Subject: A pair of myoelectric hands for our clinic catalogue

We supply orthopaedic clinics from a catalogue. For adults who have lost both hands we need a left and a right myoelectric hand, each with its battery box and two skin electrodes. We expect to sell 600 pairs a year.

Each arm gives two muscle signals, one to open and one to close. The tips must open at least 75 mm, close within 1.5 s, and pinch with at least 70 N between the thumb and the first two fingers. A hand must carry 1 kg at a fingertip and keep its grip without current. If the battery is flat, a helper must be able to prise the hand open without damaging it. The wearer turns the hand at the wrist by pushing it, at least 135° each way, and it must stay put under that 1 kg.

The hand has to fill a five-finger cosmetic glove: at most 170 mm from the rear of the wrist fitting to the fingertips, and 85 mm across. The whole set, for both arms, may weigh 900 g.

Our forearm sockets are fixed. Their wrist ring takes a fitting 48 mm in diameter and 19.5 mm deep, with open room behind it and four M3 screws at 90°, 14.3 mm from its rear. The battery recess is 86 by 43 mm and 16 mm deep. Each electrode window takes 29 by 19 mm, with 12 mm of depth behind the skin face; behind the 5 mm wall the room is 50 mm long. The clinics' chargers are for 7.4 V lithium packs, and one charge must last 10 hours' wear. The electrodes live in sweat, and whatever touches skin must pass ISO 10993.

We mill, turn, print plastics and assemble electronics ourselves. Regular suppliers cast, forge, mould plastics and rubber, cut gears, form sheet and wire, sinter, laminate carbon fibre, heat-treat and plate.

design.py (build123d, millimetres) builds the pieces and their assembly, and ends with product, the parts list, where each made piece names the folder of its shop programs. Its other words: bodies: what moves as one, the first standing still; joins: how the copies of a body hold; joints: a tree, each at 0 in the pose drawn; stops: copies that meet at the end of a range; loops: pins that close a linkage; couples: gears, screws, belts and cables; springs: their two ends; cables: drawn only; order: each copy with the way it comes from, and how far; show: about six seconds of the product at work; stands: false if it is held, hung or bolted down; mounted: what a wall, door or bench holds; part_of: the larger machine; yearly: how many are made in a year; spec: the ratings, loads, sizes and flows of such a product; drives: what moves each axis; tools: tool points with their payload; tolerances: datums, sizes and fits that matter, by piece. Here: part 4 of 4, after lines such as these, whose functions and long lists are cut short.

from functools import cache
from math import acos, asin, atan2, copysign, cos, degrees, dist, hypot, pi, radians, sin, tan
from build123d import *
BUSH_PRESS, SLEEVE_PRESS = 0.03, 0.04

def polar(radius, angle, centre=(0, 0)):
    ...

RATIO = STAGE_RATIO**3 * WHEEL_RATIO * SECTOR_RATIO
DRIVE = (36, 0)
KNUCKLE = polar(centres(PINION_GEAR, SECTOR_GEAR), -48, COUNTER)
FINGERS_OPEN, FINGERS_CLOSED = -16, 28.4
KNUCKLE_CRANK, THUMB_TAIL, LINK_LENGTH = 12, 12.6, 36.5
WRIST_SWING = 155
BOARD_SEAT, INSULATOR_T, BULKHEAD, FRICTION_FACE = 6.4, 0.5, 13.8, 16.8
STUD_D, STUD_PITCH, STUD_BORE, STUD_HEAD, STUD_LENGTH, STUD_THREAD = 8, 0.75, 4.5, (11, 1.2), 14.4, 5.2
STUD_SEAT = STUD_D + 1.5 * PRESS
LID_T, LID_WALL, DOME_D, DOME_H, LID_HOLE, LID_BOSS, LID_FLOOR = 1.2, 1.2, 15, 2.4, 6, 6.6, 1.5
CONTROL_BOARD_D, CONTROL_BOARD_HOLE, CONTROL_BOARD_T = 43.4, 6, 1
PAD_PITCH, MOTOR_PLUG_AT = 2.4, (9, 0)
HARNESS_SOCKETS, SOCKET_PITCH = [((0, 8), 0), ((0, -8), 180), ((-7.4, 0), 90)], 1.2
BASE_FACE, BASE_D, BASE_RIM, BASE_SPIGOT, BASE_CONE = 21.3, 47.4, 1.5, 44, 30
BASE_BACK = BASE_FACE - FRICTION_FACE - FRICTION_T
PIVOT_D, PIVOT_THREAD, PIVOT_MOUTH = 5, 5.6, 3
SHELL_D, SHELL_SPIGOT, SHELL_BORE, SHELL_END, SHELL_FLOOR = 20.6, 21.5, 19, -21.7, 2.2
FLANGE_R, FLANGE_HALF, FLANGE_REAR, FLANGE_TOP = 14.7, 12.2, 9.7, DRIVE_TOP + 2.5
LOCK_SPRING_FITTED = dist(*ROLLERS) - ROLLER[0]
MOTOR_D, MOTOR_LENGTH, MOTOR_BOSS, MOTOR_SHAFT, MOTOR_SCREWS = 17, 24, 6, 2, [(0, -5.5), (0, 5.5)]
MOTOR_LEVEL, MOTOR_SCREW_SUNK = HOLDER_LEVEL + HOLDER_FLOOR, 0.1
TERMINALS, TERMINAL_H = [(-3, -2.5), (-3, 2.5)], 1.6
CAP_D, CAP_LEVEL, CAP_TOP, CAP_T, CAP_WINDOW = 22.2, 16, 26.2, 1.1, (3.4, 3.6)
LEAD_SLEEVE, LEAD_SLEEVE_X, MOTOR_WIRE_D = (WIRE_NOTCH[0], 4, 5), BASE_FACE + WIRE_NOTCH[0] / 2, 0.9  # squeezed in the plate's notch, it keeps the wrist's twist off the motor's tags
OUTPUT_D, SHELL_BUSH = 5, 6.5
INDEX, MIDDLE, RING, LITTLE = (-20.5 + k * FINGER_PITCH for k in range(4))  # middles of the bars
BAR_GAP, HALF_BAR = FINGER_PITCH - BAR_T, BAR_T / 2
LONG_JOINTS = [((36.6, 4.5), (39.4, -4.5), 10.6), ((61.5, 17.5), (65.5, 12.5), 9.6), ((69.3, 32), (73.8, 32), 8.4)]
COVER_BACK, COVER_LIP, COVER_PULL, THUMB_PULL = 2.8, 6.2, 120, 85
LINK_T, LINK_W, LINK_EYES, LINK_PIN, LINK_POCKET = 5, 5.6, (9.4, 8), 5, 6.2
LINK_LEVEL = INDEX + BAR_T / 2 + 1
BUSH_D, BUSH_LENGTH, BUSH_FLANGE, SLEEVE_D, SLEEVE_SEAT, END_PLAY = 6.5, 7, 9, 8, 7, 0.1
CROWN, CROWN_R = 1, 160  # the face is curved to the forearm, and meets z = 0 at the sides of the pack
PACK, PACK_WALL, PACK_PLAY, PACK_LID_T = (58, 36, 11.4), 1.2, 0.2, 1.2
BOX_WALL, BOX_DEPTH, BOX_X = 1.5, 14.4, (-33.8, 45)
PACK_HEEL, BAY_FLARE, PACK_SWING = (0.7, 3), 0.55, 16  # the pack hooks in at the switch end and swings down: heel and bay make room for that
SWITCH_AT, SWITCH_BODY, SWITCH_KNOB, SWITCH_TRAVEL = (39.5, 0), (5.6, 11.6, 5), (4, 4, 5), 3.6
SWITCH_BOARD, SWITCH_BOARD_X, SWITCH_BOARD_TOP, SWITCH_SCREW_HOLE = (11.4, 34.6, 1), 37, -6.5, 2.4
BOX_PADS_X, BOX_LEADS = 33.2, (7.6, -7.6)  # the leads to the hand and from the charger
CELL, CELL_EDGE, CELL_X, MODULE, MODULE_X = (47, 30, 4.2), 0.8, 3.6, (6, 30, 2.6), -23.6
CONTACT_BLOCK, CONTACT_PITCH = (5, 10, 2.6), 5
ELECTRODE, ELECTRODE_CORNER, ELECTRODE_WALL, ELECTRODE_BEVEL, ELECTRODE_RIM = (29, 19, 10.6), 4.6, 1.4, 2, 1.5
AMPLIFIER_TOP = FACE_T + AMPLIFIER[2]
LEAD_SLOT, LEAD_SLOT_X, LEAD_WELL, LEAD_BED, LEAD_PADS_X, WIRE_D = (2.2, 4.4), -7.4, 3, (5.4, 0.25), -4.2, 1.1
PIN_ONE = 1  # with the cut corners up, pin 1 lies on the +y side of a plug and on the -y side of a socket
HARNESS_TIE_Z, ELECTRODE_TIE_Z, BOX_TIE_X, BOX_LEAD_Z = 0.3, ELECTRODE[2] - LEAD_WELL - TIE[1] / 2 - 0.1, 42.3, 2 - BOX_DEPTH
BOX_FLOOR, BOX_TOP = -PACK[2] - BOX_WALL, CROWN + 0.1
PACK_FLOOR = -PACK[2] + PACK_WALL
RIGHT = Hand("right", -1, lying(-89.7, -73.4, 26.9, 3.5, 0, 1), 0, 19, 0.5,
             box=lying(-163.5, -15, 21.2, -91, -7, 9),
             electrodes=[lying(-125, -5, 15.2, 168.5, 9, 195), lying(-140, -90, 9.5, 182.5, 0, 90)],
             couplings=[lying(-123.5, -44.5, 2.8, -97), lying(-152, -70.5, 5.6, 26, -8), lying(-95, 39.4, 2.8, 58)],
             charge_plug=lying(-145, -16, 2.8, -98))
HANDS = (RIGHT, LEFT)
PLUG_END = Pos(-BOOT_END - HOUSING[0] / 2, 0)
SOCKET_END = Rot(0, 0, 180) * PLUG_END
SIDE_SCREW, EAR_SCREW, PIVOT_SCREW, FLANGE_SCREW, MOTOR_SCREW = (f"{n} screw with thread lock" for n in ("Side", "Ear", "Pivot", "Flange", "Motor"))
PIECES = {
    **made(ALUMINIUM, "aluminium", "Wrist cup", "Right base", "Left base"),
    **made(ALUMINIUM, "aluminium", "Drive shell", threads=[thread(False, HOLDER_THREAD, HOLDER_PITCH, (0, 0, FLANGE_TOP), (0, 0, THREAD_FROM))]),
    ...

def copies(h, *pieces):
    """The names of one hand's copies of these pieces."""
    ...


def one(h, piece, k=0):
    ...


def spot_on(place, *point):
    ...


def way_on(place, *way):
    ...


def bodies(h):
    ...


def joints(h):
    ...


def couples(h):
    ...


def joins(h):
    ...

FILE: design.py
def steps(h):
    """The hand, its battery box and its electrodes, each built aside."""
    little, thumb_side, ahead, behind = h.way(0, 0, 1), h.way(0, 0, -1), h.way(1, 0, 0), h.way(-1, 0, 0)

    def put(names, way=None, travel=60):
        return {"put": [names] if isinstance(names, str) else names, **({"from": way, "travel": travel} if way else {})}

    def each(way, *pieces, travel=60):
        return [put(copies(h, piece), way, travel) for piece in pieces]

    def tied(names):
        return {**put(names), "in_place": "tied"}

    def singly(way, piece):
        return [put(name, way) for name in copies(h, piece)]

    def group(name, inner, way=None, travel=60):
        return [{"group": f"{h.name} {name}", "steps": inner}, put(f"@{h.name} {name}", way, travel)]

    def across(angle):
        return h.way(*polar(1, angle), 0)

    pins, planets, (index_bar, middle_bar) = copies(h, "Planet pin"), copies(h, "Planet"), copies(h, "Long finger bar")
    stages = []
    for k, carrier in enumerate(copies(h, "Lock carrier", "Carrier")):
        sun = [put(one(h, "Sun", k - 1), thumb_side)] if k else []
        stages += group(f"carrier group {k}", [put(carrier), put(pins[3 * k:3 * k + 3], little), *sun], little)
        stages += [*each(little, "Ring gear") * (k == 0), put(planets[3 * k:3 * k + 3], little)]
    motor_group = [put(copies(h, "Motor", "Motor rotor")), *each(thumb_side, "Motor pinion", "Motor holder", MOTOR_SCREW)]
    drive = [put(copies(h, "Drive shell")), *each(little, "Shell bush", "Tolerance ring", "Lock ring", "Lock cam"), *each(thumb_side, "Output pinion"),
             *each(little, "Lock roller", "Lock spring"), *stages, *each(little, "Thrust washer"), *group("motor group", motor_group, little)]
    drive_plate = [put(one(h, "drive plate")), put(one(h, "Shaft bush"), thumb_side), *each(thumb_side, "Finger pivot", "Thumb pivot"), *each(little, PIVOT_SCREW),
                   *group("drive", drive, little), *each(little, FLANGE_SCREW), *each(behind, "Motor lead sleeve")]
    thumb = [put(copies(h, "Thumb bar")), *each(little, "Thumb sleeve", "Tail pin"), *each(across(h.thumb + THUMB_PULL + 180), "Thumb cover"), *each(little, "Link", travel=20),
             *each(across(180), "Link clip", travel=10)]
    back = across(h.fingers + COVER_PULL + 180)
    index = [put(index_bar), put(one(h, "index finger cover"), back)]
    digits = [put(one(h, "sector block")), *each(thumb_side, "Buffer"), *group("thumb group", thumb, thumb_side), *each(little, "Knuckle pin"), put(middle_bar, little), *each(little, "Middle bush", "Finger dowel"),
              *group("index finger", index, thumb_side), *each(thumb_side, "Index bush", "Dome nut"), *each(back, "Middle finger cover")]
    outer = [put(copies(h, "Ring finger bar")), *each(thumb_side, "Lower bracket"), *each(little, "Upper bracket", "Ring finger rivet", "Little finger bar", "Little finger rivet"),
             *each(across(h.fingers + 180), "Finger spacer"), *each(little, "Tie screw"), *each(thumb_side, "Tie nut", travel=6), *each(back, "Ring finger cover", "Little finger cover")]
    side_plate = [put(one(h, "side plate")), put([one(h, "Shaft bush", 1), one(h, "Output bush")], little)]
    # The motor comes with its lead; the crimped contacts at the far end pass the sleeve and the stud, and are latched into their plug behind it
    hand = [put(one(h, "base")), *each(ahead, "Wrist stud", "Wire bush"), *each(behind, "Stop pin"),
            *group("drive plate group", drive_plate, ahead), *each(little, "Drive plate dowel", EAR_SCREW),
            *each(thumb_side, "Pinion shaft"), *group("digits", digits, thumb_side), *each(thumb_side, "Wheel"), *group("side plate group", side_plate, thumb_side),
            *each(thumb_side, "Pivot nut", SIDE_SCREW, "Pivot cap"),
            *group("outer fingers", outer, little), {"put": copies(h, "Knuckle nut"), "path": [[4 * v for v in little], [40 * v for v in across(h.fingers + 90)]]},
            *each(behind, "Friction ring", "Wrist cup", "Friction bush", "Wrist shim", "Disc spring"), *singly(behind, "Wrist nut"),
            *each(behind, "Board insulator", "Control board"), *each(little, "Motor cap"), tied(one(h, "Harness tie")), *each(behind, "Cup lid", "Lid screw"),
            *[put(name, way_on(h.cup, *polar(1, 90 * k), 0), 15) for k, name in enumerate(copies(h, "Socket screw"))]]
    face, rear = way_on(h.box, 0, 0, 1), way_on(h.box, 0, 0, -1)
    pack = [put(copies(h, "Pack case")), *each(face, "Protection module"), *singly(face, "Cell"), *each(face, "Pack lid")]
    switch_board = [put(copies(h, "Switch board")), put(copies(h, "Power switch", "Switch slider"), face), *each(face, "Lamp")]
    box = [put(copies(h, "Battery frame")), *each(rear, "Battery contacts"), *group("switch group", switch_board, rear), *each(rear, "Board screw"),
           tied(copies(h, "Battery lead tie")), *group("pack", pack, face)]
    box[-1]["turn"] = {"at": spot_on(h.box, PACK[0] / 2, 0, CROWN), "axis": way_on(h.box, 0, 1, 0), "angle": PACK_SWING}
    done = group("hand", hand, [0, 0, 1], 120)
    for k, (e, c) in enumerate(zip(h.electrodes, h.couplings)):
        top, skin = way_on(e, 0, 0, 1), way_on(e, 0, 0, -1)
        board = [put(one(h, "Amplifier board", k)), put([one(h, "Gain trimmer", k), one(h, "Trimmer rotor", k)], top), put(copies(h, "Electrode contact")[3 * k:3 * k + 3], skin)]
        electrode = [put(one(h, "Electrode face", k)), *group(f"amplifier {k}", board, top), tied(one(h, "Electrode lead tie", k)),
                     *[put(one(h, piece, k), top) for piece in ("Gain knob", "Knob seal", "Electrode case")],
                     {**put(one(h, "Lead sealant", k)), "in_place": "poured"}, put(copies(h, "Electrode peg")[2 * k:2 * k + 2], top)]
        marker = [put(f"Marker sleeve-{k + 1}", way_on(c, -1, 0, 0))] * (h is RIGHT)
        done = group(f"coupling {k}", [put(one(h, "Electrode socket", k)), *marker, put(one(h, "Electrode plug", k), way_on(c, -1, 0, 0))], [0, 0, 1]) + done
        done += group(f"electrode {k}", electrode, [0, 0, 1])
    power = [put(copies(h, "Power socket")), *each(way_on(h.couplings[2], -1, 0, 0), "Power plug")]
    return [*group("power coupling", power, [0, 0, 1]), *each([0, 0, 1], "Charging plug"), *done, *group("battery box", box, [0, 0, 1])]


# How the flat cables lie: from the hand to its three couplings, from the electrodes and the battery to theirs, and to the charging plug.
ROUTES = {
    "right": [[(-103, -76, 28), (-118, -81, 26), (-134, -75, 24), (-138, -54, 16), (-137, -31, 8), (-133, -20, 2.4), (-126, -15.5, 1.8)],
              [(-102, -80, 25), (-110, -101, 26), (-119, -111, 27), (-126, -92, 31), (-118, -62, 33), (-107, -49, 28), (-113, -60, 16), (-116, -86, 5),
               (-130, -101, 2), (-150, -106, 2), (-168, -104, 2), (-180, -90, 2)],
              [(-101, -78, 24), (-110, -87, 21), (-117, -69, 20), (-121, -42, 19), (-122, -18, 21), (-119, 0, 21), (-114, 10, 8)],
              [(-117, -1, 1.4), (-110, 3, 1.4), (-104, -6, 2), (-110, -28, 2), (-114, -55, 2), (-116, -71, 2), (-123, -77, 2.2)],
              [(-133, -74, 11), (-129, -75, 21), (-128, -93, 22), (-139, -101, 12), (-149, -96, 18), (-148, -80, 28), (-145, -60, 32), (-141, -35, 30), (-130, -8, 25),
               (-114, 4, 24), (-102, -9, 15), (-110, -34, 11), (-119, -52, 11)],
              [(-159, -67, 11), (-162, -67, 3), (-163, -55, 1.6), (-158, -35, 1.6), (-152, -12, 1.6), (-138, 9, 1.6), (-120, 8, 1.6), (-109, -9, 3.4), (-98, -13, 2), (-82, -2, 2), (-79, 20, 2),
               (-74, 48, 2), (-70, 64, 2), (-77, 66, 2.4)],
              [(-176, -69, 13), (-188, -66, 14), (-193, -47, 18), (-182, -21, 24), (-165, -3, 26), (-156, 12, 27), (-146, 19, 26), (-138, 17, 14), (-143, 6, 2), (-146, -5, 1.2)]],
    "left": [[(57, 39, 27), (69, 33, 21), (83, 27, 12), (98, 16, 4), (116, 7, 2)],
             [(58, 41, 31), (60, 51, 38), (58, 66, 39), (51, 75, 39), (46, 68, 38), (50, 52, 36), (51, 35, 31), (54, 29, 20), (61, 24, 13), (73, 15, 11), (83, 20, 16), (94, 24, 13), (106, 14, 4)],
             [(55, 40, 24), (57, 39, 15), (57, 44, 6), (63, 50, 3)],
             [(121, 83, 19), (108, 80, 29), (97, 71, 30), (79, 68, 31), (60, 70, 33), (49, 84, 31), (54, 96, 24), (68, 96, 14), (101, 87, 6), (135, 74, 2), (164, 61, 2), (176, 45, 2)],
             [(141, 43, 25), (138, 57, 25), (130, 73, 18), (120, 82, 14), (107, 89, 11), (91, 95, 10), (74, 107, 14), (64, 120, 12), (68, 122, 4), (77, 110, 2), (82, 88, 2),
              (98, 62, 1.5), (122, 48, 1.2), (146, 60, 2), (158, 54, 2), (161, 45, 2.4)],
             [(140, 51, 4), (140, 43, 2), (130, 36, 2), (121, 28, 2)],
             [(136, 39, 4), (143, 44, 2), (137, 51, 1.4), (124, 45, 2), (108, 47, 2), (88, 55, 2), (64, 58, 2), (53, 47, 2), (62, 28, 2), (86, 12, 2)]]}
GREY, ORANGE, RED = "#8c8e8c plastic", "#d9661c plastic", "red plastic"


def rounded(vector):
    return [round(v, 3) for v in vector]


def flat_cable(cores, guides, route, plug, first_pin, first_pitch=PAD_PITCH):
    """Cores side by side, from a row of pads or pins through guides (z along, x across) and along a route into a plug.
    The first core ends on the side first_pin of the plug; the cable takes a half twist where that needs one."""
    spots = [*(g.position for g in guides), *map(Vector, route), plug.position]
    chords = [(b - a).normalized() for a, b in zip(spots, spots[1:])][len(guides) - 1:]
    ways = [*(g.z_axis.direction for g in guides), *((a + b).normalized() for a, b in zip(chords, chords[1:])), plug.x_axis.direction]
    sides = [g.x_axis.direction for g in guides]
    for way in ways[len(guides):]:
        side, level = (sides[-1] - way * sides[-1].dot(way)).normalized(), way.cross(Axis.Z.direction)
        sides.append((side + level * copysign(2, level.dot(side))).normalized())
    if first_pin * sides[-1].dot(plug.y_axis.direction) > 0:
        twists = [0] * len(guides) + [180 * k / len(route) for k in range(len(route) + 1)]
        sides = [side.rotate(Axis((0, 0, 0), way), twist) for side, way, twist in zip(sides, ways, twists)]
    pitches = [first_pitch] + [WIRE_D] * len(spots)
    return [{"d": WIRE_D, "finish": GREY, "through": [["socket", rounded(spot + side * pitch * (k - (cores - 1) / 2)), rounded(way)]
                                                      for spot, way, side, pitch in zip(spots, ways, sides, pitches)]} for k in range(cores)]


def motor_wire(h, k):
    """From a motor terminal out through the cap's window, down its sleeve behind the drive and through the wrist stud to the plug on the board."""
    palm, y, top = f"{h.name} palm", k * 0.55, MOTOR_LEVEL + MOTOR_LENGTH + 1
    stations = [((DRIVE[0] + TERMINALS[1][0] - 0.2, k * TERMINALS[1][1]), top, (-1, -0.3 * k, 0)), ((DRIVE[0] - CAP_D / 2 + 1.8, y), top, (-1, 0, 0)),
                *[((LEAD_SLEEVE_X, y), level, (0, 0, -1)) for level in (top - 4, FLANGE_TOP, 4)],
                ((BASE_FACE - 2, y), 0.6, (-1, 0, 0)), ((BASE_FACE - 4, y), 0.4, (-1, 0, 0))]
    across = -y  # the mirrored drives close in opposite senses, so the two hands have their motors' leads opposite ways round in the plug
    on_board = [((-0.8, across, 0), (0, 0, 1)), ((2.6, across, 3.6), (1, 0, 0)), ((MOTOR_PLUG_AT[0], 1.4 * across, CONTROL_BOARD_T + 0.8), (1, 0, 0))]
    return {"d": MOTOR_WIRE_D, "finish": ORANGE, "through": [*[[palm, h.point(spot, level), h.way(*way)] for spot, level, way in stations],
                                                             *[["socket", spot_on(h.board, *spot), way_on(h.board, *way)] for spot, way in on_board]]}


def cables(h):
    routes, found = ROUTES[h.name], [motor_wire(h, k) for k in (-1, 1)]
    for cores, ((x, y), angle), route, coupling in zip((3, 3, 2), HARNESS_SOCKETS, routes, h.couplings):
        inward = Rot(0, 0, angle % 180) * Rot(90 if angle < 180 else -90, 0, 0)
        guides = [h.board * Pos(x, y, CONTROL_BOARD_T + 0.8) * inward,
                  *[h.board * Pos(0, y * 0.14, BOARD_SEAT - INSULATOR_T - z) for z in (HARNESS_TIE_Z, -LID_T - DOME_H)]]
        found += flat_cable(cores, guides, route, coupling * PLUG_END, PIN_ONE if angle < 180 else -PIN_ONE, SOCKET_PITCH)
    for e, route, coupling in zip(h.electrodes, routes[3:], h.couplings):
        guides = [e * Pos(x, 0, z) * Rot(0, 0, 90) for x, z in ((LEAD_PADS_X, AMPLIFIER_TOP), (LEAD_SLOT_X, ELECTRODE_TIE_Z), (LEAD_SLOT_X, ELECTRODE[2] - 0.6))]
        found += flat_cable(3, guides, route, coupling * SOCKET_END, -PIN_ONE)
    under = SWITCH_BOARD_TOP - SWITCH_BOARD[2]
    for y, route, plug in zip(BOX_LEADS, routes[5:], (h.couplings[2] * SOCKET_END, h.charge_plug)):
        guides = [h.box * Pos(BOX_PADS_X, y, under) * Rot(0, 180, 90), h.box * Pos(BOX_PADS_X + 4.5, y, BOX_LEAD_Z) * Rot(0, 90, 90),
                  h.box * Pos(BOX_X[1], y, BOX_LEAD_Z) * Rot(0, 90, 90)]
        found += flat_cable(2, guides, route, plug, -PIN_ONE)  # the first core is plus to the power socket, and ground to the charging plug
    cell_end, module_top = CELL_X - CELL[0] / 2, PACK_FLOOR + MODULE[2]
    for k, finish in ((-1, "black plastic"), (1, RED)):
        contact_wire = [((MODULE_X + CONTACT_BLOCK[0] / 2, k * CONTACT_PITCH / 2, BOX_FLOOR - 0.6), (1, 0, 0)),
                        ((BOX_PADS_X - 3.6, k * PAD_PITCH * 0.8, BOX_FLOOR - 0.6), (1, 0, 0)), ((BOX_PADS_X, k * PAD_PITCH / 2, under), (0, 0, 1))]
        lower_tab = [((x, k * CELL[1] / 3, module_top - 0.8), (-1, 0, 0)) for x in (cell_end, MODULE_X + MODULE[0] / 2)]
        upper_tab = [((cell_end, k * CELL[1] / 5, PACK_FLOOR + 1.5 * CELL[2]), (-1, 0, 0)), ((MODULE_X, k * CELL[1] / 5, module_top), (0, 0, -1))]
        found += [{"d": MOTOR_WIRE_D, "finish": finish, "through": [["socket", spot_on(h.box, *spot), way_on(h.box, *way)] for spot, way in stations]}
                  for stations in (contact_wire, lower_tab, upper_tab)]
    return found


MOTOR_TORQUE, MOTOR_RPM, EFFICIENCY = (0.0032, 0.0084), 13500, 0.62
FINGERTIP = Vector(LONG_JOINTS[-1][0]) + (1, -3)
FINGERS_HALF = 10
PRESSED_SEATS = {  # turned pieces that are pressed into reamed holes: seat, bore, and a height on both
    "Thumb sleeve": (SLEEVE_SEAT + SLEEVE_PRESS, PIVOT_D, HALF_BAR), "Shell bush": (SHELL_BUSH + BUSH_PRESS, OUTPUT_D, SHELL_FLOOR / 2),
    **dict.fromkeys(["Index bush", "Middle bush"], (BUSH_D + BUSH_PRESS, PIVOT_D, BUSH_LENGTH / 2)), "Wrist stud": (STUD_SEAT, STUD_BORE, -(BASE_BACK + STUD_HEAD[1]) / 2)}
product = {
    "name": "Myoelectric prosthetic hands, left and right",
    "yearly": 600,
    "pieces": PIECES,
    "bodies": {"socket": [], **{name: names for h in HANDS for name, names in bodies(h).items()}},
    "joins": [*[join for h in HANDS for join in joins(h)], *[[f"Marker sleeve-{k}", f"Electrode socket-{k}", "crimp"] for k in (1, 2)]],
    "tolerances": {
        # The block's bore for the knuckle pin sets the link's crank and clocks both long bars
        **{name: {"general": "ISO 2768-mK", "datums": [[KNUCKLE_CRANK / 2, 0, face], [BUSH_D / 2, 0, z]],
                  "features": [{"at": [KNUCKLE_CRANK, 0, z], "size": "H7", "position": 0.04}]}
           for name, face, z in (("Left sector block", BAR_GAP, BAR_GAP - 1), ("Right sector block", -BAR_GAP, 1 - BAR_GAP))},
        # The pressed seats stay tight at both ends of their bands; the thumb hangs on its sleeve by this fit alone
        **{name: {"general": "ISO 2768-mK", "datums": [[bore / 2, 0, z]], "features": [{"at": [seat / 2, 0, z], "size": "js7"}]}
           for name, (seat, bore, z) in PRESSED_SEATS.items()},
        "Thumb bar": {"general": "ISO 2768-mK", "datums": [[-THUMB_TAIL / 2, 0, HALF_BAR], [SLEEVE_SEAT / 2, 0, 0]], "features": [{"at": [0, 0, 0], "size": "H6"}]}},
    "joints": [joint for h in HANDS for joint in joints(h)],
    "stops": [*[{"joint": f"{h.name} wrist", "at": end - h.wrist, "between": copies(h, "Stop pin", "Wrist cup")} for h in HANDS for end in (-WRIST_SWING, WRIST_SWING)],
              *[{"joint": f"{h.name} grip", "at": FINGERS_OPEN - h.fingers, "between": copies(h, "Buffer", "Link")} for h in HANDS]],
    "loops": [{"between": [f"{h.name} link", f"{h.name} fingers"], "at": h.point(h.pin, LINK_LEVEL + LINK_T / 2), "axis": h.way(0, 0, h.side)} for h in HANDS],
    "couples": [couple for h in HANDS for couple in couples(h)],
    "springs": [{"copy": name, "from": [f"{h.name} carrier 0", spot_on(place, 0, 0, 0)], "to": [f"{h.name} carrier 0", spot_on(place, 0, 0, LOCK_SPRING_FITTED)]}
                for h in HANDS for name, place in zip(copies(h, "Lock spring"), h.lock_springs())],
    # The brake is the roller backlock, which holds without current; the slip clutch lets the other hand prise the grip open
    "drives": [{"joint": f"{h.name} grip", "by": copies(h, "Motor", "Motor rotor"), "rated": round(MOTOR_TORQUE[0] * RATIO * EFFICIENCY, 1),
                "peak": round(MOTOR_TORQUE[1] * RATIO * EFFICIENCY, 1), "speed": round(MOTOR_RPM * 6 / RATIO), "brake": True} for h in HANDS],
    "tools": [{"on": one(h, "index finger cover"), "at": spot_on(h.flat(KNUCKLE, INDEX, h.fingers), *FINGERTIP), "payload_kg": 1} for h in HANDS],
    # Rails: 7.4 V, 2 A (2.7 A for 30 ms) from the two cells, through their protection module, the spring contacts, the fuse and the slide switch of the battery box,
    # and the two-core lead to the control board; 5 V, 150 mA at most, from its regulator for the controller and, by the three-core leads, both electrodes.
    # Motor: a bridge of four MOSFETs on the control board, each with its own gate line and 2 us of dead time, on the two orange wires.
    # It closes at 1.8 A at most, and stops on the object or on the thumb's tip. Each reversal, either way, starts with 2.7 A for 30 ms, half as much
    # again, to free the backlock; warm winding, bridge and leads have 2.35 ohm, so that takes 6.4 V, and under this the closing limit falls with the pack.
    # It opens until the buffer raises the current to 0.6 A (3.3 N m), brakes, backs 3 degrees off the buffer, and then takes no command but to close.
    # Electrodes: each returns 0 to 2.5 V to an analogue input. The slide switch is the stop: it cuts the whole hand.
    # The charging plug joins the pack ahead of the switch.
    "cables": [cable for h in HANDS for cable in cables(h)],
    "order": [step for h in HANDS for step in steps(h)],
    "show": [{"move": {f"{h.name} switch": SWITCH_TRAVEL for h in HANDS}, "seconds": 0.4},
             {"move": {f"{h.name} grip": FINGERS_OPEN - h.fingers for h in HANDS}, "seconds": 1.2},
             {"move": {f"{h.name} grip": FINGERS_CLOSED - h.fingers for h in HANDS}, "seconds": 1.2},
             {"move": {f"{h.name} wrist": -60 for h in HANDS}, "seconds": 0.8},
             {"move": {f"{h.name} grip": FINGERS_HALF - h.fingers for h in HANDS}, "seconds": 0.6},
             {"move": {f"{h.name} grip": 0 for h in HANDS}, "seconds": 0.6},
             {"move": {f"{h.name} wrist": 60 for h in HANDS}, "seconds": 1.4},
             {"move": {f"{h.name} wrist": 0 for h in HANDS}, "seconds": 0.8}],
    # In use, the wearer's forearm socket holds the cup: its wall lies under the four socket screws, which stand proud without it.
    "stands": False,
    "part_of": "forearm prosthesis",
    "mounted": [one(h, "Wrist cup") for h in HANDS],
    "spec": {"grams": 790, "volts": 7.4, "watts": 0.5, "run_hours": 10},
}
